**Kick-off: mini foldable camera quadcopter**

A consumer brand wants a palm-sized quadcopter to sell under its own name to first-time pilots aged 14 and up. They carry it in a pocket, unfold it, and film themselves indoors or outdoors in calm air. We make it under contract, 200,000 a year, in gloss black.

**What it must do**
- Fold and unfold by hand, and stay in either position. Folded, it fits within 85 x 80 x 35 mm; open, within 130 x 130 mm.
- Weigh no more than 45 g ready to fly.
- Lift at least 1.6 times its weight on a fresh charge, and hover for 5.4 minutes (0.09 h) at about 10 W.
- Hold its height with the sticks released.
- Send a 2 megapixel picture to a phone over WiFi. It carries no other payload.
- Obey the brand's 2.4 GHz handset at 30 m.
- Show nose and tail by lights that can be seen from below.

**Handling and safety**
- The user removes the battery without tools and charges it on the brand's USB lead, made for one 3.7 V lithium cell with a two-pole BT2.0 plug.
- One control on the craft switches it on. It must also stop the rotors if the firmware hangs.
- A blocked rotor must not burn out its motor.
- The service desk must be able to change a motor without soldering.

**Loads and environment**
- Hard landing: 200 g for 2 ms, with 20 N at any one corner.
- A finger pushing 10 N sideways at a rotor, against either end of the folding travel.
- Room temperature, with storage in damp rooms.

**Our means**

We have a toolroom, machining, presswork, plastics and die-casting shops, printing, die cutting and electronics assembly. Regular suppliers cover circuit boards, springs, motors, batteries, radio modules, fasteners, gears and wire.

The designer's answer:

## What the brief comes down to

At 39 g the craft must be pushed up with 0.38 N. Over half of that mass is bought: four motors at 2.8 g, a cell at 8.1 g and a camera set at 2 g make 21 g. The mouldings, flight board and wiring must share the rest.

Three loads size the structure. A 200 g landing is 0.039 x 200 x 9.81 = 77 N, or 19 N a corner, which agrees with the 20 N asked. The cell alone then weighs 0.0081 x 200 x 9.81 = 16 N on whatever holds it. The finger puts 10 N sideways on a rotor pod.

## Why the arms fold, and about which axis

A fixed frame inside the 80 mm limit leaves room for two 39 mm discs side by side. Ideal hover power goes as one over diameter, so that costs 46/39 = 1.18 times the power of 46 mm discs, and the hover target has no room for that. So the arms fold.

They could fold upward on level pivots, but then landing and thrust act on the lock: 20 N x 18 mm = 360 N mm. On upright pivots the lock sees none of that, and the folded craft is no higher than the open one.

The rotors stand on a 69 mm square, with 23 mm between neighbouring discs. Each arm is 18 mm long, stands 35 degrees from the cross axis, and folds 125 degrees toward the middle of the body's side. There the two pods end up 12.4 mm apart between centres, with about 0.6 mm between their outer lugs. With 19 mm arms the hinges would move in as well. The centres would come to 9.2 mm and the lugs would collide.

Each arm folds the way its rotor turns. The motor's reaction therefore pushes it toward the open stop. The user first turns the propellers so that, folded, they lie 38 degrees from the body's length, where the two on a side clear each other and the roof.

## Rotors and cell

A brushed 7 x 16 coreless motor drives each propeller directly. Hovering is estimated to take 0.5 mN m at 24,000 rpm. On a fresh cell the motor gives 0.9 mN m at 33,000 rpm and 0.18 N of thrust. Four rotors at 18 g each lift 72 g, or 70 g behind the motor cut-off that is still to be added, 1.8 times the weight, so gears would only add parts. The can's own sleeves are the bearings.

Full thrust takes 4 x 1.3 A plus about 0.3 A for the electronics, 5.5 A in all. A 200 mAh cell at 25 C gives 5.0 A and falls short; 300 mAh gives 7.5 A. Hovering at 2.8 A would empty it in 6.4 minutes, so 5.4 minutes uses 84 % of the charge.

## A hinge that does not rock

The body has two ABS shells that meet at mid-height of the hinges. Each carries half of a 3.6 mm pivot post. An arm stays on the lower half by itself during assembly. A tapered spigot then centres the upper half, and a 1.4 mm screw from below ties the two together. A plain screw as the pivot would need fewer moulded details, but its thread would wear the arm.

The arm's bore has 0.06 mm of play a side, which alone would let the pod wobble. So the arm bears on a heel behind the pivot and on a seat on top in front of it, 4.4 mm apart between their middles. Thrust, landing and the detent all press it the same way. At 20 N on the foot the heel carries 20 x 15.8 / 4.4 = 72 N and the seat 92 N.

The open stop is a shoulder 3.4 mm from the pivot. The finger's 10 N becomes 10 x 18 / 3.4 = 53 N on about 4.5 mm², or just under 12 MPa. Both faces are moulded without draft, so they meet over their whole height.

## The click

A steel spring in each hinge would work, but it is four more small parts to place. Instead, the cover that closes the pod from below runs on as a leaf inside the arm. A ridge under the leaf drops into grooves in the lower cheek. Each groove lies a little beyond its stop, so the ridge stays on one flank and keeps the arm pressed home.

The leaf is estimated at 6 N/mm and presses with 2.7 N. It should let go at about 2.5 N on the pod. The ridge's flanks are at 30 degrees. The leaf's head rubs on the channel wall as it lifts, so 55 degree flanks would wedge at a friction of 0.32; these wedge only at 0.58.

## Materials and moulds

At 200,000 sets a year the shells, arms and small plastic parts are injection moulded. The shells, door, button and camera clamp are ABS, which takes the gloss. Arms, covers and propellers are PA6, for toughness and for the leaf that bends at every fold. The light guides are clear polycarbonate.

Shell walls are about 1 mm, with draft. Where steel shuts on steel at clevises and vents, it leans 3 degrees. The top shell's two catches lie under vent slits, so steel reaches them straight through the slits. Only the lower shell needs a slide, for the lens hole and air intakes.

## Battery bay and door

The 20 x 32 x 7 cell lies in the middle of the belly, between end walls and under a foam pad that leaves it room to swell. The door hooks in at the tail and latches at the front. Under 16 N it spans 47 mm and bends with about 124 N mm. A plain 1 mm plate, with its air slots, would see 47 MPa, which is about where ABS yields. Two outside ribs 2 mm high bring that down to 28 MPa.

## Boards, stopping and heat

The flight board is 20 x 42 x 0.8 mm. It carries the gyro and a barometer for height hold, under foam that keeps off the rotors' wash. The camera set is a bought WiFi module in the nose. Slots beside the lens let air in, and vents in the roof's shoulders let it out.

The power button also holds the controller in reset, and the motor transistors then shut whatever the firmware does. Each motor's current is held to 1.8 A, under its plug's 2 A. A motor that stays at the limit for 0.3 s stops all four.

A motor transistor that fails closed would escape all this. Even in a pocket it would heat a blocked motor with up to 4.4 A, too little to trip the cell's protection. So one more transistor must cut the supply to all four motors whenever none of them should turn, even with the craft switched on. It isn't in the model's circuit yet, and has to be before release. At 5.2 A its 10 mΩ would drop 0.05 V, which costs 1 % of the speed and 2 % of the thrust.

## Leads and aerials

Two 0.6 mm leads climb beside each motor, run along the arm's channel and pass the pivot on the side toward which the arm folds, so folding slackens them. The channel is open below, so leads go in with their plug already on. The handset radio's aerial crosses the tail and the WiFi aerial rounds the nose, 63 mm apart.

## Assembly and service

Motor, leads and cover go into each arm first. The lower shell then takes light guides, button, camera and boards, and after them the arms and their plugs. The top shell snaps on and six screws go in from below. Propellers, cell and door come last.

To change a motor, the desk unplugs the battery, pulls the propeller, takes out the six screws, springs off the top shell, unplugs and lifts out the arm, and opens its cover.

## Check against the brief

- **Folded size:** met, about 73 x 70 x 31.5 mm against 85 x 80 x 35.
- **Open size:** met, 115 x 115 mm without the guard rings, against 130 x 130.
- **Mass:** 39 g by estimate without the guard rings, against 45; to be weighed.
- **Lift:** 1.8 by estimate without the guard rings, against 1.6; to be tested.
- **Hover, 5.4 minutes at 10 W:** reached on paper with 84 % of the charge, without the guard rings; to be tested.
- **Height hold and 30 m of control:** to be tested.
- **Picture and lights:** met by the 2 megapixel module, and by two white head lamps and a green and a red tail lamp shining through the belly.
- **Battery:** met; no tools, BT2.0 plug.
- **Rotor stop and blocked rotor:** reset and current limit are provided in the circuit, to be tested; the cut-off against a failed motor transistor is missing and must be added.
- **Motor change without soldering:** provided by the plugs; springing the top shell's two catches open undamaged is to be tested.
- **Landing, 20 N a corner:** the door's plate holds by calculation, at 28 MPa against the 47 or so at which ABS yields; latch and toes are to be tested. The hinge cheeks are estimated to yield near 30 N; to be tested.
- **Finger, 10 N:** on the pod, the open stop bears it at just under 12 MPa, against the same 47. On a guard ring's rim, up to 18 + 23 + 7.5 = 48.5 mm from the pivot, it would come to 12 x 48.5 / 18 = 32 MPa. That, the folded stop and the arm's root are to be tested.
- **Staying put after damp storage:** damp nylon keeps about 0.6 of the detent's force; to be tested.
- **Volume and gloss:** moulding suits both; the tools' output and finish are to be proved.

I accept some weak spots. A fall from 1 m onto concrete can break a hinge cheek. The propellers have no guards, and cannot turn while folded. Bare blades can cut a finger or hurt an eye, which I do not accept: each needs a guard ring that clips on for flight, within the 7.5 mm a side that the open size leaves. This need is missed: the model below lacks the rings, and it can't be released until it has them. How a ring gets past the propeller and the body's side, which reaches the disc's edge, has to be worked out, and so do the rings' grams against lift and hover time. With all four motors at their limit the cell gives its full 7.5 A, with nothing in hand. With the craft off, only transistors part the cell from the motors and the electronics, so the user should unplug it for storage. The camera module runs about 45 K above the room in flight, so it switches off a minute after the rotors stop.

design.py (build123d, millimetres) builds the pieces and their assembly, and ends with product, the parts list, where each made piece names the folder of its shop programs. Its other words: bodies: what moves as one, the first standing still; joins: how the copies of a body hold; joints: a tree, each at 0 in the pose drawn; after: joints that move first; holds_by: the pair that keeps a setting, or hand, or load; flexible: thin and springy; stops: copies that meet at the end of a range; followers: pushed along until they touch; cables: drawn only; order: each copy with the way it comes from, and how far; show: about six seconds of the product at work; limbs: a latch, tab or flap that bends as part of its piece; yearly: how many are made in a year; spec: the ratings, loads, sizes and flows of such a product; turn: leaves its place by turning; drives: what moves each axis; tools: tool points with their payload; balances: it walks, flies, swims or balances. Part 1 of 2:

FILE: design.py
"""Mini foldable camera quadcopter. The nose points to +y; every piece keeps its height above the floor as its z."""

import functools
import math

from build123d import *


# ---------------------------------------------------------------- axes
ROTOR = 34.5  # the rotors stand on a square
ARM_ANGLE = 35  # an open arm, from the cross axis
ARM_LENGTH = 18  # hinge to rotor
FOLD = 90 + ARM_ANGLE  # a folded arm lies along the body
PARK = 38  # the folded propellers, from the body's length: 0.3 clear of the roof and 0.5 of each other
HINGE_X = ROTOR - ARM_LENGTH * math.cos(math.radians(ARM_ANGLE))
HINGE_Y = ROTOR - ARM_LENGTH * math.sin(math.radians(ARM_ANGLE))
CORNERS = {"front right": (1, 1), "front left": (-1, 1), "rear left": (-1, -1), "rear right": (1, -1)}

# ---------------------------------------------------------------- shells, ABS
WALL, BELLY_WALL = 1, 1.1
RIB, TALL_RIB = 1, 1.25  # a tall rib is thicker at its root, so that its drafted top still fills
DRAFT, SHUT_OFF = 1, 3  # the second where steel shuts on steel
FILLET, ROOT_FILLET = 0.5, 0.25  # inside corners between walls, and at the roots of ribs and bosses
DECK_FILLET = 0.4  # under the deck, which overhangs the belly by little more
DECK_GATE, GATE_ROOM = (2.6, 0.7), 0.55  # the top shell's tail wall is relieved for the vestige of the lower shell's gate
PLAY = 0.1  # a side, between mouldings
SEAM_Z = 16.8
DECK_Z = SEAM_Z + WALL
BELLY_Z = 8
FLOOR_Z = BELLY_Z + WALL
SIDE_DRAFT = 2.5
BODY_PLAN = [(10.8, -36.7, 0), (14.1, -23, 50), (14.1, 22, 45), (11.8, 34.4, 4), (0, 38.2, 30)]  # x, y, corner radius
DECK_TAIL_Y = BODY_PLAN[0][1] + WALL + PLAY
BELLY_PLAN = [(10.1, -32.2, 0.5), (11.7, -23.5, 25), (11.7, 23.5, 25), (10.1, 32.2, 2)]
ROOF = [  # y, x and z of the crease, z of the crown, fall of the shoulder
    (-37.5, 9.5, 23.6, 23.7, 0.7),
    (-30, 9.5, 25.6, 26.1, 0.95),
    (-22.5, 9.6, 26.8, 27.7, 0.95),
    (-15, 9.6, 27.1, 28.2, 0.92),
    (-7.5, 9.6, 27, 28.2, 0.9),
    (0, 9.6, 26.9, 28.1, 0.88),
    (7.5, 9.6, 26.8, 28, 0.85),
    (15, 9.4, 26.6, 27.8, 0.76),
    (22.5, 9, 26.1, 27.4, 0.61),
    (30, 7.8, 25.3, 26.5, 0.44),
    (37.5, 6, 24, 24.8, 0.33),
]
VENT_Y = (0.1, 6.3)
VENT_LENGTH, VENT_X, VENT_Z, VENT_SLIT = 5, 11.8, 23.3, 1
SNAP_Y, SNAP_W, SNAP_X, SNAP_Z, SNAP_BARB = VENT_Y[0], 4, 12.3, 18.3, 0.4  # a barb under a vent's slit holds the shells together until they are screwed

# ---------------------------------------------------------------- clevis; x runs from the hinge along the open arm, +y toward the body's end
CHEEK_R = 4.9
CHEEK_FLARE = 5
CHEEK_Z, CHEEK_LAND, CHEEK_TOP, CHEEK_BEVEL = 19.6, 0.6, 21.2, 40
FOLD_ROOM_Z = 20.15  # the cheek's underside where the folded arm lies
FRAME_W, FRAME_PROUD = 0.6, 0.4  # raised edge round each clevis
CHEEK_BLEND = 1.2  # chamfer between cheek and body
CLEVIS_DRAFT, CLEVIS_UNDER_DRAFT = 2, 7
LOWER_CHEEK_Z, LOWER_CHEEK_T = 13.9, 1.2
CLEVIS_BACK_X = 12  # from the body's middle
POST_D, POST_JOINT_Z, PIVOT_PLAY = 3.6, SEAM_Z, 0.06  # each shell has half of the pivot; the play is a side
SPIGOT_D, SPIGOT_H, SPIGOT_TAPER = 2.5, 0.7, 12  # centres the upper half in the lower
HEAD_RING_D, HEAD_RING_BORE, HEAD_RING_H = 4.8, 3, 1  # guards the pivot screw
STOP = (1.5, 3.9)  # corner of the arm's shoulder, which butts on the end of the clevis's wall
DETENT_R, DETENT_LONG, DETENT_FLANK, GROOVE_DEEP = 3.7, 1, 30, 0.4  # the flanks are flat enough not to wedge the leaf's head against the channel's wall
DETENT_LIFT, DETENT_PRELOAD = 0.7, 0.5  # the leaf's lift between the grooves, and at a stop before the play is taken up

# ---------------------------------------------------------------- arm and its cover, PA6
HEEL_H = 0.2  # the arm stands on a heel behind the pivot
ARM_Z = LOWER_CHEEK_Z + HEEL_H
ARM_TOP, ARM_CHAMFER = 20, 0.8
ROOT_R, ROOT_TOP = CHEEK_R + 0.2, CHEEK_Z - 0.15  # the arm steps down under the cheek
EYE_R = 2.8
SEAT_X = 1.6  # the heel begins this far behind the pivot, and the seat on top this far in front of it
ARM_WIDEST, ARM_NECK = (4.2, 3.9), (15.5, 2.8)  # x, half width
CHANNEL_X, CHANNEL_W, CHANNEL_TOP, ROOT_CHANNEL_TOP = 2.95, 4.4, 19, 18.5  # its walls thicken toward the hinge
SLIT, SLIT_X = 1.3, 2.6  # between the eye and the end of the inner flank; its draft closes it on the leads
LEAD_CLIP_X, LEAD_CLIP_Z, LEAD_GRIP = 9.5, 17.2, 1.1  # two ribs in the channel grip them too
POD_R, POD_TOP, POD_CHAMFER = 4.6, 23.9, 0.3
POD_HOLE_D = 4.6
WINDOW_W, WINDOW_Z = 3.8, 20.9
LUG_R, LUG_W, LUG_TOP, LUG_KNEE = 5.9, 5, 19.5, 16.8
HOOK_W, HOOK_T, HOOK_LEAN, HOOK_BARB, HOOK_TOP = 3, 0.8, 0.3, 0.55, 20.7
HOOK_RELIEF = 0.2  # off its back, so that it lets go 0.3 before it meets the motor
CUP_KNEE_Z, CUP_Z, CUP_R = 10.4, 4.7, 3.5
ARM_WALL, THIN_WALL = 0.9, 0.7
PEG_D = 1.6
DUCT_R, DUCT_W, DUCT_Z = 5.7, 3.4, 5.5
LEAF_W, LEAF_T, LEAF_TIP_T = 4, 1.5, 0.65  # the cover's free end is the detent spring, tapered to an even strain
LEAF_PLAY = 0.05  # a side, between its head and the channel's walls
LEAF_GATE, LEAF_GATE_RISE = (2, 0.5), 1.5  # the cover's gate lies on the leaf's tip; the eye is relieved this high for its vestige

# ---------------------------------------------------------------- motor and propeller
MOTOR_D, MOTOR_L, MOTOR_Z = 7, 16, 23.2  # z of the can's front face
SHAFT_D, SHAFT_L = 0.8, 5
MOTOR_NOSE_D, MOTOR_CAP_SINK = 2.5, 0.4
SEAT_D, CRUSH, CRUSH_RIB_D = 7.1, 0.2, 0.8  # four ribs in the seat crush on the can by this much across
HUB_BORE, SHAFT_CRUSH, HUB_VENT = 0.9, 0.1, 0.5  # three flats in the bore crush on the shaft
HUB_D, HUB_Z, HUB_TOP, HUB_ROUND = 3.9, 24.5, 31.5, 1.1
HUB_DISH_D, HUB_DISH_DEEP = 1.4, 0.15
BLADE_Z, BLADE_EDGE, BLADE_CAMBER = 28.5, 0.35, 0.04
BLADE = [  # radius, chord, height of the leading over the trailing edge, thickness; thick enough to fill
    (0.7, 3.3, 2.3, 0.9),
    (2, 4.2, 2.4, 0.9),
    (4.5, 5.6, 2.4, 0.9),
    (8, 6.8, 2.4, 0.85),
    (11.5, 7.6, 2.2, 0.8),
    (15, 7.8, 1.9, 0.8),
    (18, 7.3, 1.5, 0.75),
    (20.5, 5.8, 1, 0.7),
    (22, 3.8, 0.6, 0.6),
    (22.7, 2.1, 0.3, 0.5),
    (23, 0.7, 0.1, 0.4),
]

# ---------------------------------------------------------------- inside, all of it
CELL = (20, 32, 7)
CELL_Y = 0.3
CELL_BOARD = 4  # length of the protection board under its tape
BAY_W, BAY_REAR, BAY_FRONT, BAY_DRAFT = 21, -16, 16.6, 0.6
DOOR_LEDGE = 0.9
CATCH_PLAY = 0.15  # round the door, and under every barb, so that it catches at either limit of the mouldings
OPENING_REAR, OPENING_FRONT, OPENING_LEAD_IN = -23.3, 22.8, 0.4  # the door also covers the plug behind the cell, and has its latch in front of it
LATCH_OPENING_W = 15.2
RAIL_W = 1.1  # ledges beside the plug, on which the door's tail slides in
LEAD_NOTCH = (0.2, 5.8)  # from x to x in the bay's rear wall
FINGER_NOTCH_X = -LEAD_NOTCH[1]  # the notch's lower part runs on to here, across the cell's plug
DOOR_VENT, DOOR_VENT_PITCH = (18, 1.6), 4
DOOR_RIB_X, DOOR_RIB_H = 6.7, 2
TOE_X, TOE_W, TOE_REACH = 7.6, 3, 1.4
LATCH_W, LATCH_T, LATCH_GAP, LATCH_TOP, LATCH_BARB, LATCH_TAB = 8, 1.1, 1, 16.6, 0.7, 1.4
PAD_CORNER, PAD_SQUEEZE = 1, 1 / 3
CELL_PAD, CELL_PAD_Y = (10, 20, 2), 1
CELL_PAD_TOP = FLOOR_Z + CELL[2] + CELL_PAD[2] * (1 - PAD_SQUEEZE)
BOARD_Z, BOARD_T = 21, 0.8
BOARD_TOP = BOARD_Z + BOARD_T
BOARD_PLAN = [(8.5, -31, 1), (10, -26, 1), (10, 11, 1)]
BOARD_SCREWS = [(8, 0), (-8, 0)]
BOARD_PEGS = [(8, -15.4), (-8, -15.4)]
BOARD_REST_Y = 9.5
BOARD_HOLE_D, BOARD_PEG_D = 1.4, 1.1
BAROMETER = (0, -6.4)
BAROMETER_PAD = (5, 5, 3)
AERIAL, AERIAL_D = (7.4, -29.2), 0.8  # where the radio's wire is soldered
AERIAL_FORKS, AERIAL_Z = [(3.5, 33), (-3.5, 33)], 18.6  # they hold the WiFi module's wire in the nose
LEAD_FORK, LEAD_FORK_Z = (11.3, 18.5), 21.2  # grips a motor's leads between hinge and plug
BOSS_D = 3
TAIL_SCREWS = [(6, -34), (-6, -34)]
PILOT = {1.2: 0.95, 1.4: 1.1}  # for thread-forming screws, which grip 2 d or more and stop 0.5 or more short of the floor
CLEAR = {1.2: 1.4, 1.4: 1.6}
SCREW_HEAD = {1.2: (2.3, 1), 1.4: (2.7, 1.16)}
SWITCH, PLUNGER_D, PLUNGER_H, SWITCH_TRAVEL = (3.9, 2.9, 1.5), 1.6, 0.5, 0.13  # Alps SKRK
BUTTON_Y, BUTTON_D, BUTTON_SUNK = -27, 3.2, 0.1  # its face lies inside the belly's, so a grip on the body doesn't press it
DISH_D, DISH_DEEP = 6, 0.6  # for the finger tip
BUTTON_SEAT_Z = FLOOR_Z + DISH_DEEP
BUTTON_GAP = 0.3  # idle travel: no stack of tolerances holds the switch down
BUTTON_TRAVEL = BUTTON_GAP + SWITCH_TRAVEL
BOARD_PINS, BOARD_PIN_D = [(0, BUTTON_Y), (-3, -22.2)], 1.2  # from the roof, they back the board behind the switch and the cell's socket
WELL_W, WELL_L, WELL_TOP = 4.4, 3.6, 17.5
BUTTON_FIN, BUTTON_FLAT = 1.3, 1.05  # one corner of its flange is cut off, for the gate
WELL_REAR = BUTTON_Y - WELL_L / 2 - BELLY_WALL  # the radio's wire lies in the slot behind it
ACH_PITCH, ACH_L, ACH_H = 1.2, 4.3, 1.4  # JST ACH sockets for the motors and the camera link
ACH_MOUTH, ACH_LEAD_Z = 1.85, 0.8  # where a lead leaves its plug
MOTOR_SOCKET, LINK_SOCKET = (7, 8.3), (0, 8.3)
JACK, JACK_PITCH, JACK_PIN_D = (5.8, 3.8, 7.6), 2, 1  # BT2.0 pins; the housings' sizes are estimates
JACK_AT = (-3, -19.7)  # the socket is soldered under the flight board, with its mouth toward the door
PLUG, PLUG_NECK, PLUG_HEAD, PLUG_GRIP = (4.6, 2.6, 4.9), 1.4, 2.6, 0.04
TAIL_LAMPS, HEAD_LAMPS = [(5.2, -28.3), (-5.2, -28.3)], [(5.6, 25), (-5.6, 25)]  # under the flight board and the WiFi board
LAMP = (0.8, 1.6, 0.6)  # 0603
GUIDE_D, GUIDE_GAP, GUIDE_HEAD_D, GUIDE_PROUD = 1.9, 0.6, 3, 1.5  # the gap lies under the lamp; the head stands out less than the door's ribs
GUIDE_HOLE_D, GUIDE_CRUSH, GUIDE_RIB_D = 2, 0.2, 0.5  # three ribs on the rod crush in the hole by this much across
INTAKE_X, INTAKE = (4.8, 7.3), (1.2, 5)  # slots beside the lens lead air under the WiFi board
WIFI, WIFI_Y = (17, 14.2), 19.4  # the module has no standard: these sizes are what the maker orders
WIFI_SCREWS = [(5.6, 15), (-5.6, 15)]
WIFI_PADS_Y, WIFI_AERIAL = 18.2, (-7.7, 25.6)
CAMERA, CAMERA_T, CAMERA_Y = 7, 3, 27.8  # side, depth and back face of the head
CAMERA_PAD, CAMERA_PAD_Y = (6, 3, 1.5), 28.9
CAMERA_Z = FLOOR_Z + CAMERA_PAD[2] * (1 - PAD_SQUEEZE)
LENS_D, LENS_L = 5, 1.8
LENS_Z = CAMERA_Z + CAMERA / 2
RIBBON_W, RIBBON_T = 5, 0.15
CLAMP_Z, CLAMP_EAR = 14, 3.2
CLAMP_SCREWS = [(6.3, 28.4), (-6.3, 28.4)]
WIRE_D, CELL_WIRE_D = 0.6, 1


# ================================================================ helpers
ON_FLOOR = (Align.CENTER, Align.CENTER, Align.MIN)
HANGING = (Align.CENTER, Align.CENTER, Align.MAX)


def both_sides(half):
    """Corners on the right, and their mirror images on the left."""
    return [*half, *((-x, *rest) for x, *rest in reversed(half) if x)]


def both_flanks(half):
    """Corners on one flank of an arm, and their mirror images on the other."""
    return [*((x, -y) for x, y in half), *reversed(half)]


def outline(corners, inset=0):
    """A sketch through (x, y) or (x, y, radius) corners, moved in by inset."""
    with BuildSketch() as sketch:
        Polygon(*(corner[:2] for corner in corners), align=None)
        for x, y, *radius in corners:
            if radius and radius[0] > max(inset, 0):
                fillet(sketch.vertices().sort_by_distance((x, y, 0))[0], radius[0])
        if inset:
            offset(amount=-inset, kind=Kind.INTERSECTION)
    return sketch.sketch


def oblong(x0, x1, y0, y1):
    return outline([(x0, y0), (x1, y0), (x1, y1), (x0, y1)])


def disc(d, x=0, y=0):
    with BuildSketch() as sketch:
        with Locations((x, y)):
            Circle(d / 2)
    return sketch.sketch


def drafted(sketch, z0, z1, angle=DRAFT):
    """The sketch, true to size at z0, run to z1 with sides that lean in by angle (out, if it is negative)."""
    way = (0, 0, 1 if z1 > z0 else -1)
    with BuildPart() as solid:
        extrude(sketch.moved(Pos(0, 0, z0)), abs(z1 - z0), dir=way)
        if angle:
            sides = [face for face in solid.faces() if abs(face.normal_at().Z) < 0.1]
            draft(sides, Plane((0, 0, z0), z_dir=way), angle)
    return solid.part


def lean(height, angle=DRAFT):
    return height * math.tan(math.radians(angle))


def on_level(edges, z):
    return edges.filter_by(lambda edge: all(abs((edge @ k).Z - z) < 0.001 for k in (0, 0.5, 1)))


def rounded(room, open_z, radius=FILLET):
    """A room that is open on the level open_z, with all its other edges rounded."""
    with BuildPart() as shape:
        add(room)
        fillet(shape.edges() - on_level(shape.edges(), open_z), radius)
    return shape.part


def coved(room, z, radius=ROOT_FILLET):
    """A room with its edges on the level z rounded."""
    with BuildPart() as shape:
        add(room)
        fillet(on_level(shape.edges(), z), radius)
    return shape.part


def rooted(feature, z, radius=ROOT_FILLET):
    """A rib, boss or wall that stands on the level z or hangs from it, with a fillet round its root."""
    way, half = 1 if feature.center().Z > z else -1, 50
    ground = drafted(oblong(-half, half, -half, half), z, z - way, 0)
    with BuildPart() as shape:
        add([feature, ground])
        fillet([edge for edge in on_level(shape.edges(), z) if edge.center().length < half], radius)
        add(ground, mode=Mode.SUBTRACT)
    return shape.part


def pilot(d, mouth_z, floor_z, angle=0):
    """Blind hole for a thread-forming screw, with a lead-in."""
    with BuildPart() as hole:
        add(drafted(disc(PILOT[d] + lean(abs(floor_z - mouth_z), angle)), mouth_z, floor_z, angle))
        add(drafted(disc(d + 0.1), mouth_z, mouth_z + math.copysign(0.5, floor_z - mouth_z), 30))
    return hole.part


def at_corners(shape):
    """A feature at the front right, at all four corners."""
    right = [shape, shape.mirror(Plane.XZ)]
    return [*right, *(one.mirror(Plane.YZ) for one in right)]


def at_hinges(shape):
    """A feature of the front right clevis, at all four."""
    return at_corners(shape.moved(Location((HINGE_X, HINGE_Y, 0), ARM_ANGLE)))


def at_sides(shape):
    return [shape, shape.mirror(Plane.YZ)]


def flank(x):
    """Half the arm's width at x: it is even beside the eye, then narrows toward the pod."""
    (x1, y1), (x2, y2) = ARM_WIDEST, ARM_NECK
    return y1 + (y2 - y1) * max(x - x1, 0) / (x2 - x1)


def folded_flank(x):
    """Where a point of the arm's inner flank lies when the arm is folded."""
    point = Vector(x, -flank(x)).rotate(Axis.Z, -FOLD)
    return point.X, point.Y


# ================================================================ top shell
def roof_section(y, x, z, crown, fall, inset):
    """Crown and shoulders across the body; the shoulders run on past the sides."""
    x, z, crown, run = x - 0.4 * inset, z - inset, crown - inset, 7
    with BuildSketch(Plane.XZ.offset(-y)) as section:
        with BuildLine():
            ThreePointArc((-x, z), (0, crown), (x, z))
            Polyline(both_sides([(x, z), (x + run, z - fall * run), (x + run, BELLY_Z)]))
        make_face()
    return section.sketch


@functools.cache
def hull(inset):
    """The body above the seam: its skin, or with an inset the room in it."""
    with BuildPart() as solid:
        loft([roof_section(*row, inset) for row in ROOF])
        add(drafted(outline(both_sides(BODY_PLAN), inset), SEAM_Z, HUB_TOP, SIDE_DRAFT), mode=Mode.INTERSECT)
    return solid.part


def clevis_plan(radius):
    """A round end about the hinge, and flanks that widen into the body."""
    end = Vector(0, radius).rotate(Axis.Z, -CHEEK_FLARE)
    with BuildSketch() as plan:
        with BuildLine():
            nose = ThreePointArc((end.X, -end.Y), (radius, 0), end)
            Polyline(nose @ 1, nose @ 1 + (nose % 1) * 8.5, nose @ 0 - (nose % 0) * 16, nose @ 0)
        make_face()
    return plan.sketch


def clevis_wall(more=0, angle=CLEVIS_DRAFT):
    """The clevis between the seam and the upper cheek. It is higher where the arm folds in."""
    with BuildSketch() as fold_room:
        add(oblong(-20, -0.8, -10, 0.5))
        Circle(CHEEK_R, mode=Mode.SUBTRACT)
    with BuildPart() as wall:
        add(drafted(oblong(-20, 10, -10, 10), SEAM_Z, CHEEK_Z, 0))
        add(drafted(fold_room.sketch, CHEEK_Z, FOLD_ROOM_Z, 3))
        add(drafted(clevis_plan(CHEEK_R + lean(CHEEK_Z - SEAM_Z, angle) + more), SEAM_Z, CHEEK_TOP, angle), mode=Mode.INTERSECT)
    return wall.part


def clevis_notch():
    """The top shell's room for it."""
    return clevis_wall(PLAY / 2, SHUT_OFF)


def bevelled_clevis(more, z0):
    """The cheek's outline from z0 up, and its bevel."""
    bevel_z = CHEEK_Z + CHEEK_LAND
    with BuildPart() as solid:
        add(drafted(clevis_plan(CHEEK_R + more + lean(CHEEK_Z - z0, CLEVIS_DRAFT)), z0, bevel_z, CLEVIS_DRAFT))
        add(drafted(clevis_plan(CHEEK_R + more - lean(CHEEK_LAND, CLEVIS_DRAFT)), bevel_z, CHEEK_TOP + CHEEK_BLEND + 0.3, CHEEK_BEVEL))
    return solid.part


def upper_cheek():
    """With its blend into the body, and the raised edge that runs down to the seam on both sides."""
    from_hinge = Location((HINGE_X, HINGE_Y, 0), ARM_ANGLE).inverse()
    blend_out = CHEEK_BLEND - lean(CHEEK_TOP - SEAM_Z, SIDE_DRAFT)
    blend = drafted(outline(both_sides(BODY_PLAN), -blend_out), CHEEK_TOP, CHEEK_TOP + CHEEK_BLEND + 0.3, 45)
    with BuildPart() as above:  # what is taken off, down to the cheek's top and its blend into the body
        add(drafted(oblong(-20, 10, -10, 10), CHEEK_TOP, HUB_TOP, 0))
        add(rooted(blend, CHEEK_TOP, FILLET).moved(from_hinge), mode=Mode.SUBTRACT)
    with BuildPart() as cheek:
        add(bevelled_clevis(FRAME_W, SEAM_Z))
        add(drafted(outline(both_sides(BODY_PLAN), -FRAME_PROUD), SEAM_Z, HUB_TOP, SIDE_DRAFT).moved(from_hinge), mode=Mode.INTERSECT)
        add(bevelled_clevis(0, CHEEK_Z))
        add(above.part, mode=Mode.SUBTRACT)
    return cheek.part


def spigot(more=0):
    return drafted(disc(SPIGOT_D + more), POST_JOINT_Z, POST_JOINT_Z - SPIGOT_H - more, SPIGOT_TAPER)


def pivot_post():
    """The pivot's upper half hangs from the cheek into the arm's eye."""
    with BuildPart() as post:
        add(drafted(disc(POST_D), CHEEK_Z, POST_JOINT_Z, 0))
        chamfer(post.edges().sort_by(Axis.Z)[0], 0.2)
        add(drafted(disc(POST_D + 0.5), CHEEK_Z, CHEEK_Z - 0.3, 45))  # stout root
        add(spigot())
    return post.part


def pivot_pilot():
    return pilot(1.4, POST_JOINT_Z - SPIGOT_H, CHEEK_TOP - WALL, 0.6)


def snap_barb():
    """On the side wall, which gives way outward; a pad above it follows the steel that comes down through the vent."""
    wall_x = BODY_PLAN[1][0] - WALL
    with BuildPart() as barb:
        with BuildSketch(Plane.XZ.offset(-SNAP_Y)):
            Polygon((wall_x + 0.3, SEAM_Z), (wall_x, SEAM_Z), (SNAP_X, SNAP_Z - 0.3), (SNAP_X, SNAP_Z), (wall_x + 0.3, SNAP_Z), align=None)
        extrude(amount=SNAP_W / 2, both=True)
        add(drafted(oblong(SNAP_X, wall_x + 0.3, SNAP_Y - VENT_LENGTH / 2, SNAP_Y + VENT_LENGTH / 2), VENT_Z, SNAP_Z, SHUT_OFF))
    return barb.part


def vent_slit(y, z):
    """Down to z. Its steel shuts on the core at the back and the ends; in front lies the wall."""
    with BuildPart() as slit:
        add(drafted(oblong(VENT_X, VENT_X + 4, y - VENT_LENGTH / 2, y + VENT_LENGTH / 2), VENT_Z, z, SHUT_OFF))
        add(drafted(oblong(0, VENT_X + VENT_SLIT, y - VENT_LENGTH, y + VENT_LENGTH), VENT_Z, z, 0.6), mode=Mode.INTERSECT)
    return slit.part


@functools.cache
def vents():
    """Notches in the shoulders, each with a slit at the back of its floor. The left pair is."""
    with BuildPart() as cut:
        for y in VENT_Y:
            ends = (y - VENT_LENGTH / 2, y + VENT_LENGTH / 2)
            add(drafted(oblong(VENT_X, VENT_X + 4, *ends), VENT_Z, HUB_TOP, -SHUT_OFF))
            add(vent_slit(y, SNAP_Z if y == SNAP_Y else VENT_Z - WALL))
        mirror(about=Plane.YZ)
    return cut.part


def gate_relief():
    half, top = DECK_GATE[0] / 2 + 0.3, SEAM_Z + DECK_GATE[1] + 0.3
    return rounded(drafted(oblong(-half, half, DECK_TAIL_Y - GATE_ROOM, DECK_TAIL_Y + WALL), SEAM_Z, top), SEAM_Z, ROOT_FILLET)


def make_top_shell():
    with BuildPart() as room:
        add(rounded(hull(WALL), SEAM_Z))
        with Locations(*TAIL_SCREWS):
            add(drafted(disc(BOSS_D + 0.4), DECK_Z, HUB_TOP, -DRAFT), mode=Mode.SUBTRACT)
        with Locations(*BOARD_PINS):
            add(drafted(disc(BOARD_PIN_D), BOARD_TOP, HUB_TOP, -DRAFT), mode=Mode.SUBTRACT)
    with BuildPart() as shell:
        add(hull(0))
        add(at_hinges(upper_cheek()))
        add(room.part, mode=Mode.SUBTRACT)
        add(gate_relief(), mode=Mode.SUBTRACT)
        add(at_hinges(clevis_notch()), mode=Mode.SUBTRACT)
        add(at_hinges(pivot_post()))
        add(at_sides(snap_barb()))
        add(vents(), mode=Mode.SUBTRACT)
        add(at_hinges(pivot_pilot()), mode=Mode.SUBTRACT)
        with Locations(*TAIL_SCREWS):
            add(pilot(1.4, DECK_Z, DECK_Z + 5.4, 0.6), mode=Mode.SUBTRACT)
    return shell.part


# ================================================================ lower shell
def arm_pocket():
    """The room in which an arm swings. The wall's end is the open stop, and has no draft; the folded flank is the other."""
    back = lambda y: ((CLEVIS_BACK_X - HINGE_X + y * math.sin(math.radians(ARM_ANGLE))) / math.cos(math.radians(ARM_ANGLE)), y)
    eye = EYE_R + 1.5 * PLAY
    corners = [(-0.3, eye), (-1.6, 3.9), (*back(4.4), FILLET), (*back(-5.1), FILLET), folded_flank(8.1), folded_flank(13), (7, -9), (7, eye)]
    with BuildPart() as pocket:  # the fillets are small enough for the arm to pass over
        for plan, angle in ((outline(corners), -DRAFT), (oblong(STOP[0], 7, 0, 7), 0)):
            add(coved(drafted(plan, LOWER_CHEEK_Z, CHEEK_TOP, angle), LOWER_CHEEK_Z))
    return pocket.part


def clevis_foot():
    """The clevis under the seam."""
    return drafted(clevis_plan(CHEEK_R + lean(CHEEK_Z - SEAM_Z, CLEVIS_DRAFT)), SEAM_Z, LOWER_CHEEK_Z - LOWER_CHEEK_T, CLEVIS_UNDER_DRAFT)


def belly():
    """With the feet of the clevises, which are blended into it, and the fillet under the deck."""
    box, feet = drafted(outline(both_sides(BELLY_PLAN)), SEAM_Z, BELLY_Z), at_hinges(clevis_foot())
    with BuildPart() as body:
        add([box, *feet])
        roots = new_edges(box, *feet, combined=body.part)
        fillet(roots - on_level(roots, SEAM_Z), FILLET)
        add(rooted(box, SEAM_Z, DECK_FILLET))
    return body.part


def pivot_seat():
    """The pivot's lower half, on which an arm stays by itself while the body is open, and the ring round the screw's head."""
    under = LOWER_CHEEK_Z - LOWER_CHEEK_T
    with BuildPart() as seat:
        add(rooted(drafted(disc(POST_D), LOWER_CHEEK_Z, POST_JOINT_Z, 0), LOWER_CHEEK_Z))
        chamfer(seat.edges().sort_by(Axis.Z)[-1], 0.15)
        add(spigot(0.04), mode=Mode.SUBTRACT)
        add(rooted(drafted(disc(HEAD_RING_D), under, under - HEAD_RING_H, 3), under))
        add(drafted(disc(HEAD_RING_BORE), under, under - HEAD_RING_H, -3), mode=Mode.SUBTRACT)
    return seat.part


def detent_ridge(height, z, length):
    """A ridge that points down from z."""
    with BuildPart() as ridge:
        with BuildSketch(Plane.YZ.offset(DETENT_R)):
            Polygon(*both_sides([(0.15, z - height), (0.15 + lean(height, 90 - DETENT_FLANK), z)]), align=None)
        extrude(amount=length / 2, both=True)
    return ridge.part


def detent_grooves():
    """Each lies beyond its stop, so the ridge stays on one flank and presses the arm against the stop."""
    groove = detent_ridge(GROOVE_DEEP, LOWER_CHEEK_Z, DETENT_LONG + 0.3)
    beyond = math.degrees(lean(DETENT_PRELOAD + GROOVE_DEEP - DETENT_LIFT, 90 - DETENT_FLANK) / DETENT_R)
    return Part() + [groove.rotate(Axis.Z, beyond), groove.rotate(Axis.Z, -FOLD - beyond)]


@functools.cache
def rooms():
    """Open to the top: the rear room for plug and button, the front one for the camera."""
    inner = outline(both_sides(BELLY_PLAN), BELLY_WALL + lean(SEAM_Z - FLOOR_Z))
    ends = (oblong(-20, 20, -40, BAY_REAR - BELLY_WALL - 0.1), oblong(-20, 20, BAY_FRONT + BELLY_WALL + 0.1, 40))
    with BuildPart() as hollow:
        for end, half in zip(ends, (BAY_W / 2 - RAIL_W + 0.2, LATCH_OPENING_W / 2 + 0.2)):
            room = drafted(inner & end, FLOOR_Z, BOARD_Z, -DRAFT)
            add(rounded(room, BOARD_Z))
            add(room & drafted(oblong(-half, half, BAY_REAR - 2, BAY_FRONT + 2), FLOOR_Z, FLOOR_Z + RIB, -DRAFT))  # no fillet over the door's opening
    return hollow.part


def lead_notch():
    return drafted(oblong(*LEAD_NOTCH, BAY_REAR - 2, BAY_REAR + 2), BELLY_Z, SEAM_Z, SHUT_OFF)


def finger_notch():
    """Up to the socket's mouth: with the cell lifted out, a finger in the bay gets its nail behind the plug's head."""
    return drafted(oblong(FINGER_NOTCH_X, LEAD_NOTCH[1], BAY_REAR - 2, BAY_REAR + 2), BELLY_Z, BOARD_Z - JACK[2], SHUT_OFF)


def battery_bay():
    """Open to the bottom. Its end walls back the cell, and their lower edges are the door's ledges."""
    with BuildPart() as bay:
        add(rounded(drafted(oblong(-BAY_W / 2, BAY_W / 2, BAY_REAR - 0.1, BAY_FRONT + 0.1), BELLY_Z, SEAM_Z, BAY_DRAFT), BELLY_Z))
        add(drafted(oblong(-BAY_W / 2, BAY_W / 2, OPENING_REAR, BAY_FRONT + DOOR_LEDGE), BELLY_Z, FLOOR_Z, BAY_DRAFT))
        add(drafted(oblong(-LATCH_OPENING_W / 2, LATCH_OPENING_W / 2, 0, OPENING_FRONT), BELLY_Z, FLOOR_Z, BAY_DRAFT))
        add([lead_notch(), finger_notch()])
        with BuildSketch(Plane.YZ):  # lead-in for the toes
            Polygon((OPENING_REAR - OPENING_LEAD_IN, BELLY_Z), (OPENING_REAR + 0.2, BELLY_Z), (OPENING_REAR + 0.2, BELLY_Z + OPENING_LEAD_IN + 0.2), align=None)
        extrude(amount=BAY_W / 2 - 0.2, both=True)
    return bay.part


def door_rail():
    return drafted(oblong(BAY_W / 2 - RAIL_W, BAY_W / 2 + 0.3, OPENING_REAR - 1, BAY_REAR - 0.5), FLOOR_Z, FLOOR_Z + RIB)


def pad_recess(more=0):
    """In the bay's ceiling, for the cell's pad."""
    x, y = (side / 2 + 0.3 + more for side in CELL_PAD[:2])
    plan = oblong(-x, x, CELL_PAD_Y - y, CELL_PAD_Y + y)
    return rooted(drafted(plan, DECK_Z, CELL_PAD_TOP + more, 3), DECK_Z) if more else coved(drafted(plan, SEAM_Z, CELL_PAD_TOP, 3), CELL_PAD_TOP)


def board_rest():
    """A rib across the deck and the raised ceiling of the pad's recess."""
    plan, raised_z, raised = oblong(-8, 8, BOARD_REST_Y - TALL_RIB / 2, BOARD_REST_Y + TALL_RIB / 2), CELL_PAD_TOP + WALL, CELL_PAD[0] / 2 + WALL
    rib = drafted(plan, DECK_Z, BOARD_Z, 0.5)
    with BuildPart() as rest:
        add(rooted(split(rib, Plane.XY.offset(raised_z), mode=Mode.PRIVATE), raised_z))
        add(drafted(oblong(-raised, raised, 0, 2 * BOARD_REST_Y), raised_z, BOARD_Z), mode=Mode.INTERSECT)
        add(rooted(rib, DECK_Z))
    return rest.part


def fork(grip, z, top):
    """A slotted rib on the deck for wires that cross it along x at height z."""
    half = grip / 2 + TALL_RIB
    with BuildPart() as rib:
        add(drafted(oblong(-TALL_RIB / 2, TALL_RIB / 2, -half, half), DECK_Z, top, 0.5))
        add(drafted(oblong(-RIB, RIB, -grip / 2, grip / 2), max(z - 1, DECK_Z), top, -DRAFT), mode=Mode.SUBTRACT)
        add(drafted(oblong(-RIB, RIB, -grip / 2 - 0.3, grip / 2 + 0.3), top, top - 0.4, 40), mode=Mode.SUBTRACT)  # lead-in
    return rib.part


def snap_catch():
    """A wall on the deck, with a lip over the top shell's barb."""
    return drafted(oblong(SNAP_X - 0.1 - RIB, SNAP_X + SNAP_BARB, SNAP_Y - SNAP_W / 2, SNAP_Y + SNAP_W / 2), DECK_Z, SNAP_Z + PLAY + RIB, 0.5)


def under_catch():
    return drafted(oblong(SNAP_X - 0.12, SNAP_X + 2, SNAP_Y - SNAP_W / 2 - 0.3, SNAP_Y + SNAP_W / 2 + 0.3), SEAM_Z, SNAP_Z + PLAY)


def button_well():
    """Guides the button; its front wall goes on up to carry the flight board."""
    rear, front, half = BUTTON_Y - WELL_L / 2, BUTTON_Y + WELL_L / 2, WELL_W / 2 + TALL_RIB
    with BuildPart() as well:
        add(rooted(drafted(oblong(-half, half, WELL_REAR, front + TALL_RIB), FLOOR_Z, BOARD_Z, 0.5), FLOOR_Z))
        add(drafted(outline(both_sides([(WELL_W / 2, rear, FILLET), (WELL_W / 2, front, FILLET)])), BUTTON_SEAT_Z, BOARD_Z, -0.5), mode=Mode.SUBTRACT)
        add(drafted(oblong(-6, 6, BUTTON_Y - 6, front + lean(WELL_TOP - BUTTON_SEAT_Z, 0.5)), WELL_TOP, BOARD_Z, -0.5), mode=Mode.SUBTRACT)
    return well.part


def button_hole():
    """With its dish."""
    with BuildPart() as hole:
        add(drafted(disc(BUTTON_D + 2 * PLAY, 0, BUTTON_Y), BUTTON_SEAT_Z, BELLY_Z, -DRAFT))
        with Locations((0, BUTTON_Y, BELLY_Z)):
            Cone(DISH_D / 2, BUTTON_D / 2, DISH_DEEP, align=ON_FLOOR)
    return hole.part


def cradle():
    """A boss for the camera's clamp, with a rib that reaches to the camera's side."""
    x, y = CLAMP_SCREWS[0]
    boss, rib = drafted(disc(BOSS_D, x, y), FLOOR_Z, CLAMP_Z), drafted(oblong(CAMERA / 2 + PLAY, x, y - TALL_RIB / 2, y + TALL_RIB / 2), FLOOR_Z, CLAMP_Z, 0.5)
    with BuildPart() as post:
        add([boss, rib])
        fillet([edge for edge in new_edges(boss, rib, combined=post.part) if FLOOR_Z + 1 < edge.center().Z < CLAMP_Z - 1], FILLET)
    return rooted(post.part, FLOOR_Z)


def nose_holes(reach=4):
    """The lens's hole and the air intakes, formed by a slide that draws out to the front."""
    (width, height), place = INTAKE, Location((0, CAMERA_Y + CAMERA_T - 0.5, LENS_Z), (-90, 0, 0))
    slots = [drafted(oblong(side * x - width / 2, side * x + width / 2, -height / 2, height / 2), 0, reach, -DRAFT) for x in INTAKE_X for side in (1, -1)]
    return [hole.moved(place) for hole in (drafted(disc(LENS_D + 4 * PLAY), 0, reach, -3), *slots)]


def make_lower_shell():
    under = LOWER_CHEEK_Z - LOWER_CHEEK_T
    board_boss, board_post = (rooted(drafted(disc(d), DECK_Z, BOARD_Z), DECK_Z) for d in (BOSS_D, 2))
    with BuildPart() as shell:
        add(belly())
        add(drafted(outline(both_sides(BODY_PLAN), WALL + PLAY), SEAM_Z, DECK_Z, SIDE_DRAFT))  # deck; it locates the top shell
        add(at_hinges(clevis_wall()))
        add(at_hinges(arm_pocket()), mode=Mode.SUBTRACT)
        add(drafted(oblong(-CLEVIS_BACK_X - 0.2, CLEVIS_BACK_X + 0.2, -40, 40), DECK_Z, HUB_TOP, -DRAFT), mode=Mode.SUBTRACT)
        add(rooms(), mode=Mode.SUBTRACT)
        add(pad_recess(WALL))
        add([battery_bay(), pad_recess()], mode=Mode.SUBTRACT)
        add([*at_sides(door_rail()), *at_sides(snap_catch())])
        add(at_sides(under_catch()), mode=Mode.SUBTRACT)
        # pivots and detents
        add(at_hinges(pivot_seat()))
        add(at_hinges(detent_grooves()), mode=Mode.SUBTRACT)
        add(at_hinges(drafted(disc(CLEAR[1.4]), under, POST_JOINT_Z, 0)), mode=Mode.SUBTRACT)
        # posts and rests for the boards
        with Locations(*BOARD_SCREWS, *WIFI_SCREWS):
            add(board_boss)
            add(pilot(1.2, BOARD_Z, DECK_Z), mode=Mode.SUBTRACT)
        with Locations(*BOARD_PEGS):
            add(board_post)
            add(drafted(disc(BOARD_PEG_D + 0.1), BOARD_Z, BOARD_TOP, 8))
        add(board_rest())
        # holders for the motors' leads and the WiFi aerial
        add(at_corners(fork(LEAD_GRIP, LEAD_FORK_Z, LEAD_FORK_Z + 1.4).moved(Location(LEAD_FORK))))
        with Locations(*AERIAL_FORKS):
            add(fork(AERIAL_D - 0.05, AERIAL_Z, AERIAL_Z + 1))
        # the button's well, the light guides' seats and the camera's cradle
        add(button_well())
        add(button_hole(), mode=Mode.SUBTRACT)
        with Locations(*TAIL_LAMPS, *HEAD_LAMPS):
            add(drafted(disc(GUIDE_HOLE_D), FLOOR_Z, BELLY_Z, 0), mode=Mode.SUBTRACT)
        add(at_sides(cradle()))
        with Locations(*CLAMP_SCREWS):
            add(pilot(1.2, CLAMP_Z, FLOOR_Z), mode=Mode.SUBTRACT)
        add(nose_holes(), mode=Mode.SUBTRACT)
        with Locations(*TAIL_SCREWS):
            add(drafted(disc(CLEAR[1.4]), SEAM_Z, DECK_Z, 0), mode=Mode.SUBTRACT)
    return shell.part


# ================================================================ door, button, light guide and camera clamp
LATCH_Y = OPENING_FRONT - 0.5  # outer face of the latch's free leg; a finger nail enters in front of it
LATCH_ROOT_Y = LATCH_Y - LATCH_T - LATCH_GAP
CATCH_Z = FLOOR_Z + CATCH_PLAY  # underside of barb and toes
DOOR_TAIL_Y = OPENING_REAR + CATCH_PLAY
LATCH_FOOT_Z = BELLY_Z - LATCH_TAB - 0.4  # the gap between the legs runs out past the tab


def latch_loop(inset, z0, width):
    """The latch's U across x: its outside, or with an inset the gap between its legs."""
    radius, y = LATCH_T + LATCH_GAP / 2 - inset, LATCH_Y - LATCH_T - LATCH_GAP / 2
    bend_z = LATCH_TOP - LATCH_T - LATCH_GAP / 2
    foot = radius + lean(bend_z - z0, 0.6)
    with BuildPart() as loop:
        with BuildSketch(Plane.YZ):
            with BuildLine():
                Polyline((y - radius, bend_z), (y - foot, z0), (y + foot, z0), (y + radius, bend_z))
                ThreePointArc((y + radius, bend_z), (y, bend_z + radius), (y - radius, bend_z))
            make_face()
        extrude(amount=width / 2, both=True)
    return loop.part


def latch_sides():
    """The latch narrows toward its bend, so that the steel in its gap shuts on the core at a lean."""
    plan = oblong(-LATCH_W / 2, LATCH_W / 2, BAY_FRONT, OPENING_FRONT + 3)
    return drafted(plan, BELLY_Z, LATCH_TOP + 1, SHUT_OFF) + drafted(plan, BELLY_Z, BELLY_Z - LATCH_TAB)


def make_battery_door():
    """The latch lets go after 1.05 at the worst and closes up after 1.15, at 1.2 % of strain. Two ribs outside carry the cell in a hard landing, and guard tab and slots."""
    wide, narrow, slot = BAY_W / 2 - CATCH_PLAY, LATCH_OPENING_W / 2 - CATCH_PLAY, LATCH_W / 2 + 1
    tail, front, tip = DOOR_TAIL_Y, BAY_FRONT + DOOR_LEDGE - 3 * PLAY, OPENING_FRONT - CATCH_PLAY
    plan = [(wide, tail), (wide, front), (narrow, front), (narrow, tip), (slot, tip), (slot, LATCH_ROOT_Y)]
    with BuildPart() as rib:
        add(drafted(oblong(-BELLY_WALL / 2, BELLY_WALL / 2, tail + 0.3, tip - 0.3), BELLY_Z, BELLY_Z - DOOR_RIB_H, 2))
        chamfer(rib.faces().sort_by(Axis.Z)[0].edges().filter_by(Axis.X), 1.5)
    with BuildPart() as latch:
        add(latch_loop(0, BELLY_Z - LATCH_TAB, LATCH_W))
        add(drafted(oblong(-LATCH_W, LATCH_W, 0, LATCH_ROOT_Y + LATCH_GAP / 2), BELLY_Z, 0, 0), mode=Mode.SUBTRACT)  # only the free leg stands out, as a tab
        with BuildSketch(Plane.YZ):  # barb with its lead-in
            barb_y = OPENING_FRONT + LATCH_BARB
            Polygon((LATCH_Y - 0.3, CATCH_Z), (barb_y, CATCH_Z), (barb_y - 0.05, CATCH_Z + 0.4), (LATCH_Y - 0.3, CATCH_Z + 3), align=None)
        extrude(amount=LATCH_W / 2, both=True)
        add(latch_loop(LATCH_T, LATCH_FOOT_Z, LATCH_W + 2), mode=Mode.SUBTRACT)
        add(latch_sides(), mode=Mode.INTERSECT)
    with BuildPart() as toe:
        with BuildSketch(Plane.YZ):
            heel, end = tail + RIB, OPENING_REAR - TOE_REACH
            Polygon((heel, CATCH_Z + RIB), (end, CATCH_Z + RIB), (end, CATCH_Z + 0.3), (end + 0.5, CATCH_Z), (tail + 0.05, CATCH_Z), (tail + 0.05, FLOOR_Z - 0.5),
                    (heel, FLOOR_Z - 0.5), align=None)
        extrude(amount=TOE_W / 2, both=True)
    with BuildPart() as door:
        add(drafted(outline(both_sides(plan)), BELLY_Z, FLOOR_Z, 2))
        with BuildSketch(Plane.XY.offset(BELLY_Z)):  # the slots run along the span, which keeps the door stiff
            with GridLocations(DOOR_VENT_PITCH, 0, 3, 1):
                SlotOverall(*DOOR_VENT, rotation=90)
        extrude(amount=WALL, mode=Mode.SUBTRACT)
        add(latch.part)
        with Locations((TOE_X, 0), (-TOE_X, 0)):
            add(toe.part)
        with Locations((DOOR_RIB_X, 0), (-DOOR_RIB_X, 0)):
            add(rib.part)
    return door.part


def make_power_button():
    across, along, fin = WELL_W / 2 - PLAY, WELL_L / 2 - PLAY, BUTTON_FIN / 2
    flange = [(across, -along, FILLET), (across, along - BUTTON_FLAT), (across - BUTTON_FLAT, along), (-across, along, FILLET), (-across, -along, FILLET)]
    tip_z = BOARD_Z - SWITCH[2] - PLUNGER_H - BUTTON_GAP
    with BuildPart() as button:
        add(drafted(disc(BUTTON_D), BUTTON_SEAT_Z, BELLY_Z + BUTTON_SUNK))
        fillet(button.edges().sort_by(Axis.Z)[0], 0.3)
        add(drafted(outline(flange), BUTTON_SEAT_Z + WALL, BUTTON_SEAT_Z))  # rests on the well's floor
        add(drafted(oblong(-across + 0.05, across - 0.05, -fin, fin), BUTTON_SEAT_Z + WALL, WELL_TOP, 0.5))
        add(drafted(oblong(-fin, fin, -along + 0.05, along - 0.05), BUTTON_SEAT_Z + WALL, WELL_TOP, 0.5))
        add(drafted(disc(1.5), WELL_TOP, tip_z, 2))
    return button.part


def make_light_guide():
    """A polished rod under a lamp, pressed in from outside. Its frosted head shows all round and lights the floor; a knock on it goes into the belly, not into the lamp."""
    with BuildPart() as rib:
        add(drafted(disc(GUIDE_RIB_D), BELLY_Z, FLOOR_Z, 0))
        add(drafted(disc(GUIDE_RIB_D), FLOOR_Z, FLOOR_Z + 0.7, 15))  # lead-in
    with BuildPart() as guide:
        add(drafted(disc(GUIDE_HEAD_D), BELLY_Z, BELLY_Z - GUIDE_PROUD, 3))
        fillet(guide.edges().sort_by(Axis.Z)[0], 1.2)
        add(drafted(disc(GUIDE_D), BELLY_Z, BOARD_Z - LAMP[2] - GUIDE_GAP, 0.6))
        with PolarLocations((GUIDE_HOLE_D + GUIDE_CRUSH - GUIDE_RIB_D) / 2, 3, 60):
            add(rib.part)
    return guide.part


def camera_pocket():
    half = CAMERA / 2 + PLAY
    return drafted(oblong(-half, half, CAMERA_Y - PLAY, CAMERA_Y + CAMERA_T + 1), CLAMP_Z, CAMERA_Z + CAMERA)


def make_camera_clamp():
    half, top = CAMERA / 2 + PLAY, CAMERA_Z + CAMERA
    back, front = CAMERA_Y - 0.05, CAMERA_Y + CAMERA_T - 0.6
    x, y = CLAMP_SCREWS[0]
    with BuildPart() as clamp:
        add(drafted(oblong(-half - WALL, half + WALL, back - WALL - 0.1, front), CLAMP_Z, top + WALL))
        with BuildSketch(Plane.XY.offset(CLAMP_Z)):
            with Locations((0, y)):
                SlotCenterToCenter(2 * x, CLAMP_EAR)
            with Locations(*CLAMP_SCREWS):
                Circle(CLEAR[1.2] / 2, mode=Mode.SUBTRACT)
        extrude(amount=RIB)
        add(camera_pocket(), mode=Mode.SUBTRACT)
        slot = RIBBON_W / 2 + 0.2
        add(drafted(oblong(-slot, slot, back - 3, back + 0.7), CLAMP_Z, top + WALL, -DRAFT), mode=Mode.SUBTRACT)  # the ribbon's way
    return clamp.part


# ================================================================ arm, about its hinge
def lug_plan(more=0):
    with BuildSketch() as plan:
        with Locations((ARM_LENGTH, 0)):
            Circle(LUG_R + more)
        with Locations((ARM_LENGTH + POD_R + 1, 0)):
            Rectangle(4, LUG_W + 2 * more, mode=Mode.INTERSECT)
    return plan.sketch


def motor_bore():
    """Motor seat; only its crush ribs have no draft. It leans more behind the windows, whose steel shuts on its core pin."""
    sill_d = SEAT_D + 2 * lean(MOTOR_Z - WINDOW_Z, SHUT_OFF)
    return drafted(disc(SEAT_D, ARM_LENGTH), MOTOR_Z, WINDOW_Z, -SHUT_OFF) + drafted(disc(sill_d, ARM_LENGTH), WINDOW_Z, ARM_Z, -0.6)


def crush_ribs(z0, z1):
    """They still grip the can when the nylon has swollen."""
    with BuildPart() as ribs:
        with Locations((ARM_LENGTH, 0)), PolarLocations((MOTOR_D - CRUSH + CRUSH_RIB_D) / 2, 4, 45):
            add(drafted(disc(CRUSH_RIB_D), z0, z1, 0))
    return ribs.part

def motor_lead_in():
    return drafted(disc(MOTOR_D + 0.6, ARM_LENGTH), ARM_Z, ARM_Z + 0.8, 30)


@functools.cache
def wire_channel():
    """Open below from end to end, so the leads are laid in with their plug on: from the motor's seat, through the clip and out beside the eye."""
    half, neck_x, relief = CHANNEL_W / 2, ARM_NECK[0], LEAF_GATE[0] / 2 + 0.4
    corner = (math.sqrt((EYE_R + SLIT) ** 2 - half**2), -half)  # where the inner wall comes nearest to the eye
    along = both_flanks([(ARM_LENGTH - DUCT_R, half), (neck_x, flank(neck_x) - ARM_WALL)])
    with BuildSketch() as plan:
        Polygon((-0.4, 0), (-0.4, -5), (SLIT_X, -5), (SLIT_X, -half - 1.1), corner, *along, (CHANNEL_X, half), (CHANNEL_X, 0), align=None)
        Circle(EYE_R, mode=Mode.SUBTRACT)
    with BuildPart() as channel:
        add(drafted(plan.sketch, ARM_Z, CHANNEL_TOP))
        add(drafted(oblong(LEAF_TIP_X - GATE_ROOM, CHEEK_R, -relief, relief), ARM_Z, ARM_Z + LEAF_GATE_RISE))
        add(drafted(oblong(-6, ROOT_R + 1, -6, 6), ROOT_CHANNEL_TOP, ARM_TOP, -3), mode=Mode.SUBTRACT)
        for side in (1, -1):
            jaw = oblong(LEAD_CLIP_X - THIN_WALL / 2, LEAD_CLIP_X + THIN_WALL / 2, *sorted((side * (LEAD_GRIP / 2 + 0.15), side * 4)))
            add(drafted(jaw, LEAD_CLIP_Z, CHANNEL_TOP, -8), mode=Mode.SUBTRACT)
    return channel.part


def hook_slot():
    half = HOOK_W / 2 + 1.5 * PLAY
    behind_bridge = drafted(oblong(ARM_LENGTH, ARM_LENGTH + POD_R + HOOK_LEAN + 1.5 * PLAY, -half, half), ARM_Z, LUG_TOP, 0.5)
    return behind_bridge + drafted(behind_bridge.faces().sort_by(Axis.Z)[-1].moved(Pos(0, 0, -LUG_TOP)), LUG_TOP, WINDOW_Z, SHUT_OFF)


def pod_windows():
    """Four windows. Their steel slides down the bore's core pin, so they notch the pod's top as far as the can"""
    with BuildPart() as windows:
        with Locations((ARM_LENGTH, 0)):
            with PolarLocations(0, 4):
                add(drafted(oblong(2.5, POD_R + 1, -WINDOW_W / 2, WINDOW_W / 2), WINDOW_Z, POD_TOP + 1, -2))
        add([motor_bore(), drafted(disc(SEAT_D, ARM_LENGTH), MOTOR_Z, POD_TOP + 2, 0.6)], mode=Mode.SUBTRACT)
    return windows.part


def beam_plan(inset=0):
    return outline([(0, 0), (0, 0.2 - EYE_R), (SLIT_X - 0.6, -flank(0)), *both_flanks([ARM_WIDEST, ARM_NECK]), (0, STOP[1])], inset)


def under_bridge():
    return drafted(oblong(ARM_LENGTH, ARM_LENGTH + 7, -HOOK_W / 2 - 0.2, HOOK_W / 2 + 0.2), ARM_Z, LUG_TOP - WALL)


def under_legs():
    """The slope on which the bridge's legs run out into the pod."""
    with BuildPart() as wedge:
        with BuildSketch(Plane.XZ):
            with Locations((ARM_LENGTH, 0)):
                Polygon((MOTOR_D / 2, ARM_Z), (LUG_R + 0.5, ARM_Z), (LUG_R + 0.5, LUG_KNEE + 1), align=None)
        extrude(amount=LUG_W, both=True)
    return wedge.part


def make_arm_cw():
    """Folds clockwise, seen from above. Leaf, thrust and landing all press it on the same heel and seat, so a change of throttle doesn't rock it.
    10 N across the pod put 11 MPa on its shoulder, which has no draft and bears over its whole height."""
    with BuildPart() as beam:
        add(drafted(beam_plan(), ARM_Z, ARM_TOP))
        top = beam.faces().sort_by(Axis.Z)[-1]
        chamfer([edge for edge in top.edges() if abs(edge.center().Y) > 2.5], ARM_CHAMFER)
        add(drafted(oblong(-1, STOP[0], 0, 5), ARM_Z, ARM_TOP, 0), mode=Mode.SUBTRACT)
        add(drafted(disc(2 * ROOT_R), ROOT_TOP, ARM_TOP + 0.5, 0), mode=Mode.SUBTRACT)
    with BuildPart() as seats:
        add(drafted(disc(2 * EYE_R - 0.1) & oblong(-EYE_R, -SEAT_X, -EYE_R, EYE_R), ARM_Z, LOWER_CHEEK_Z, 0))
        add(drafted(disc(2 * EYE_R) & oblong(SEAT_X, EYE_R + 1, -SEAT_X - 0.3, SEAT_X + 0.3), ROOT_TOP, CHEEK_Z, 0))
    with BuildPart() as pod:
        add(drafted(disc(2 * POD_R, ARM_LENGTH), ARM_Z, POD_TOP, 0.6))
        chamfer(pod.edges().sort_by(Axis.Z)[-1], POD_CHAMFER)
    with BuildPart() as lug:  # a bridge on two legs; the cover's hook catches on it
        add(drafted(lug_plan(), ARM_Z, LUG_TOP))
        add([under_bridge(), under_legs()], mode=Mode.SUBTRACT)
    with BuildPart() as arm:
        add(beam.part)
        add(drafted(disc(2 * EYE_R), ARM_Z, ROOT_TOP))
        add([seats.part, pod.part, lug.part])
        add([motor_bore(), wire_channel(), hook_slot(), pod_windows()], mode=Mode.SUBTRACT)
        add(crush_ribs(ARM_Z, MOTOR_Z))
        add(drafted(disc(POD_HOLE_D, ARM_LENGTH), MOTOR_Z, POD_TOP, -3), mode=Mode.SUBTRACT)
        add(drafted(disc(POST_D + 2 * PIVOT_PLAY), LOWER_CHEEK_Z, CHEEK_Z, 0), mode=Mode.SUBTRACT)
        # lead-ins for the pivot's halves and the motor
        add(drafted(disc(POST_D + 0.8), CHEEK_Z, CHEEK_Z - 0.45, 45), mode=Mode.SUBTRACT)
        add(drafted(disc(POST_D + 0.8), LOWER_CHEEK_Z, LOWER_CHEEK_Z + 0.45, 45), mode=Mode.SUBTRACT)
        add(motor_lead_in(), mode=Mode.SUBTRACT)
    return arm.part


def make_arm_ccw():
    with BuildPart() as arm:
        mirror(make_arm_cw(), about=Plane.XZ)
    return arm.part


POD_AXIS = Axis((ARM_LENGTH, 0, 0), (0, 0, 1))
POD_PLANE = Plane.XZ.shift_origin((ARM_LENGTH, 0, 0))
HOOK_CATCH_Z = LUG_TOP + CATCH_PLAY
LEAF_TIP_X = DETENT_R - DETENT_LONG / 2 - 0.1


def cup_room():
    """A ledge backs the motor's rim, with room for the longest can; the leads turn under it."""
    seat_z, bore, floor = MOTOR_Z - MOTOR_L - 2 * PLAY, MOTOR_D / 2 + 0.02, CUP_Z + ARM_WALL
    with BuildPart() as room:
        with BuildSketch(POD_PLANE):
            Polygon((0, floor), (2.6, floor), (2.95, seat_z), (bore, seat_z), (bore + lean(ARM_Z - seat_z, 0.6), ARM_Z), (0, ARM_Z), align=None)
        revolve(axis=POD_AXIS)
    return room.part


def cup_lead_in():
    return drafted(disc(MOTOR_D + 0.3, ARM_LENGTH), ARM_Z, ARM_Z - 0.6, 30)


def duct_passage():
    """The leads' way up beside the can."""
    half = DUCT_W / 2 - THIN_WALL
    with BuildPart() as passage:
        add(drafted(oblong(ARM_LENGTH - DUCT_R + THIN_WALL, ARM_LENGTH - 1, -half, half), ARM_Z + LEAF_T, DUCT_Z + THIN_WALL - 0.1, 0.6))
        fillet(passage.faces().sort_by(Axis.Z)[0].edges().sort_by(Axis.X)[0], 1)
    return passage.part


def detent_leaf():
    """It lies in the arm's channel and closes it."""
    root_x, end_x, head = ARM_LENGTH - DUCT_R, ARM_LENGTH - MOTOR_D / 2 - 0.2, CHANNEL_W / 2 - LEAF_PLAY
    plan = [(LEAF_TIP_X, head), (CHEEK_R, head), (CHEEK_R + 1, LEAF_W / 2), (root_x, LEAF_W / 2), (end_x, flank(end_x) - ARM_WALL - 1.5 * PLAY)]
    with BuildPart() as leaf:
        with BuildSketch(Plane.XZ):
            Polygon((0, ARM_Z), (ARM_LENGTH, ARM_Z), (ARM_LENGTH, ARM_Z + LEAF_T), (root_x, ARM_Z + LEAF_T), (DETENT_R, ARM_Z + LEAF_TIP_T), (0, ARM_Z + LEAF_TIP_T), align=None)
        extrude(amount=POD_R, both=True)
        add(drafted(outline(both_flanks(plan)), ARM_Z, ARM_Z + LEAF_T, 3), mode=Mode.INTERSECT)
        add(detent_ridge(HEEL_H + DETENT_LIFT, ARM_Z, DETENT_LONG))
    return leaf.part


def make_arm_cover():
    """The pod's lower half with the foot, the duct for the leads, the hook and the detent leaf.
    The motor goes in from below, so the pod has a seam at the arm's underside"""
    with BuildPart() as duct:
        add(drafted(oblong(ARM_LENGTH - DUCT_R, ARM_LENGTH - 2, -DUCT_W / 2, DUCT_W / 2), ARM_Z, DUCT_Z, 0.6))
        fillet(duct.faces().sort_by(Axis.Z)[0].edges().sort_by(Axis.X)[0], 1 + THIN_WALL)
    with BuildPart() as hook:
        with BuildSketch(POD_PLANE):
            with Locations((POD_R, 0)):
                reach, back = HOOK_LEAN + PLAY + HOOK_BARB, HOOK_LEAN - HOOK_T + HOOK_RELIEF
                Polygon((-HOOK_T, ARM_Z), (0, ARM_Z), (HOOK_LEAN, HOOK_CATCH_Z), (reach, HOOK_CATCH_Z), (reach - 0.05, HOOK_CATCH_Z + 0.2), (HOOK_LEAN, HOOK_TOP),
                        (back + lean(HOOK_TOP - HOOK_CATCH_Z, 5), HOOK_TOP), (back, HOOK_CATCH_Z), align=None)
        extrude(amount=HOOK_W, both=True)
        add(drafted(oblong(ARM_LENGTH, ARM_LENGTH + 7, -HOOK_W / 2, HOOK_W / 2), ARM_Z, POD_TOP, 0.6), mode=Mode.INTERSECT)
    with BuildPart() as cover:
        with BuildSketch(POD_PLANE):
            with BuildLine():
                knee, peg, toe = (POD_R - lean(ARM_Z - CUP_KNEE_Z), CUP_KNEE_Z), PEG_D / 2, 0.6
                Polyline((0, ARM_Z), (POD_R, ARM_Z), knee)
                RadiusArc(knee, (CUP_R, CUP_Z), 25)  # a cone, crowned to leave a wall round the motor's rim
                Polyline((CUP_R, CUP_Z), (peg + lean(CUP_Z - toe), CUP_Z), (peg, toe))
                RadiusArc((peg, toe), (peg - toe, 0), toe)
                Polyline((peg - toe, 0), (0, 0), (0, ARM_Z))
            make_face()
        revolve(axis=POD_AXIS)
        add([duct.part, hook.part, detent_leaf()])
        add([cup_room(), duct_passage()], mode=Mode.SUBTRACT)
        add(crush_ribs(CUP_Z + ARM_WALL, ARM_Z) & cup_room())
        add(cup_lead_in(), mode=Mode.SUBTRACT)
    return cover.part
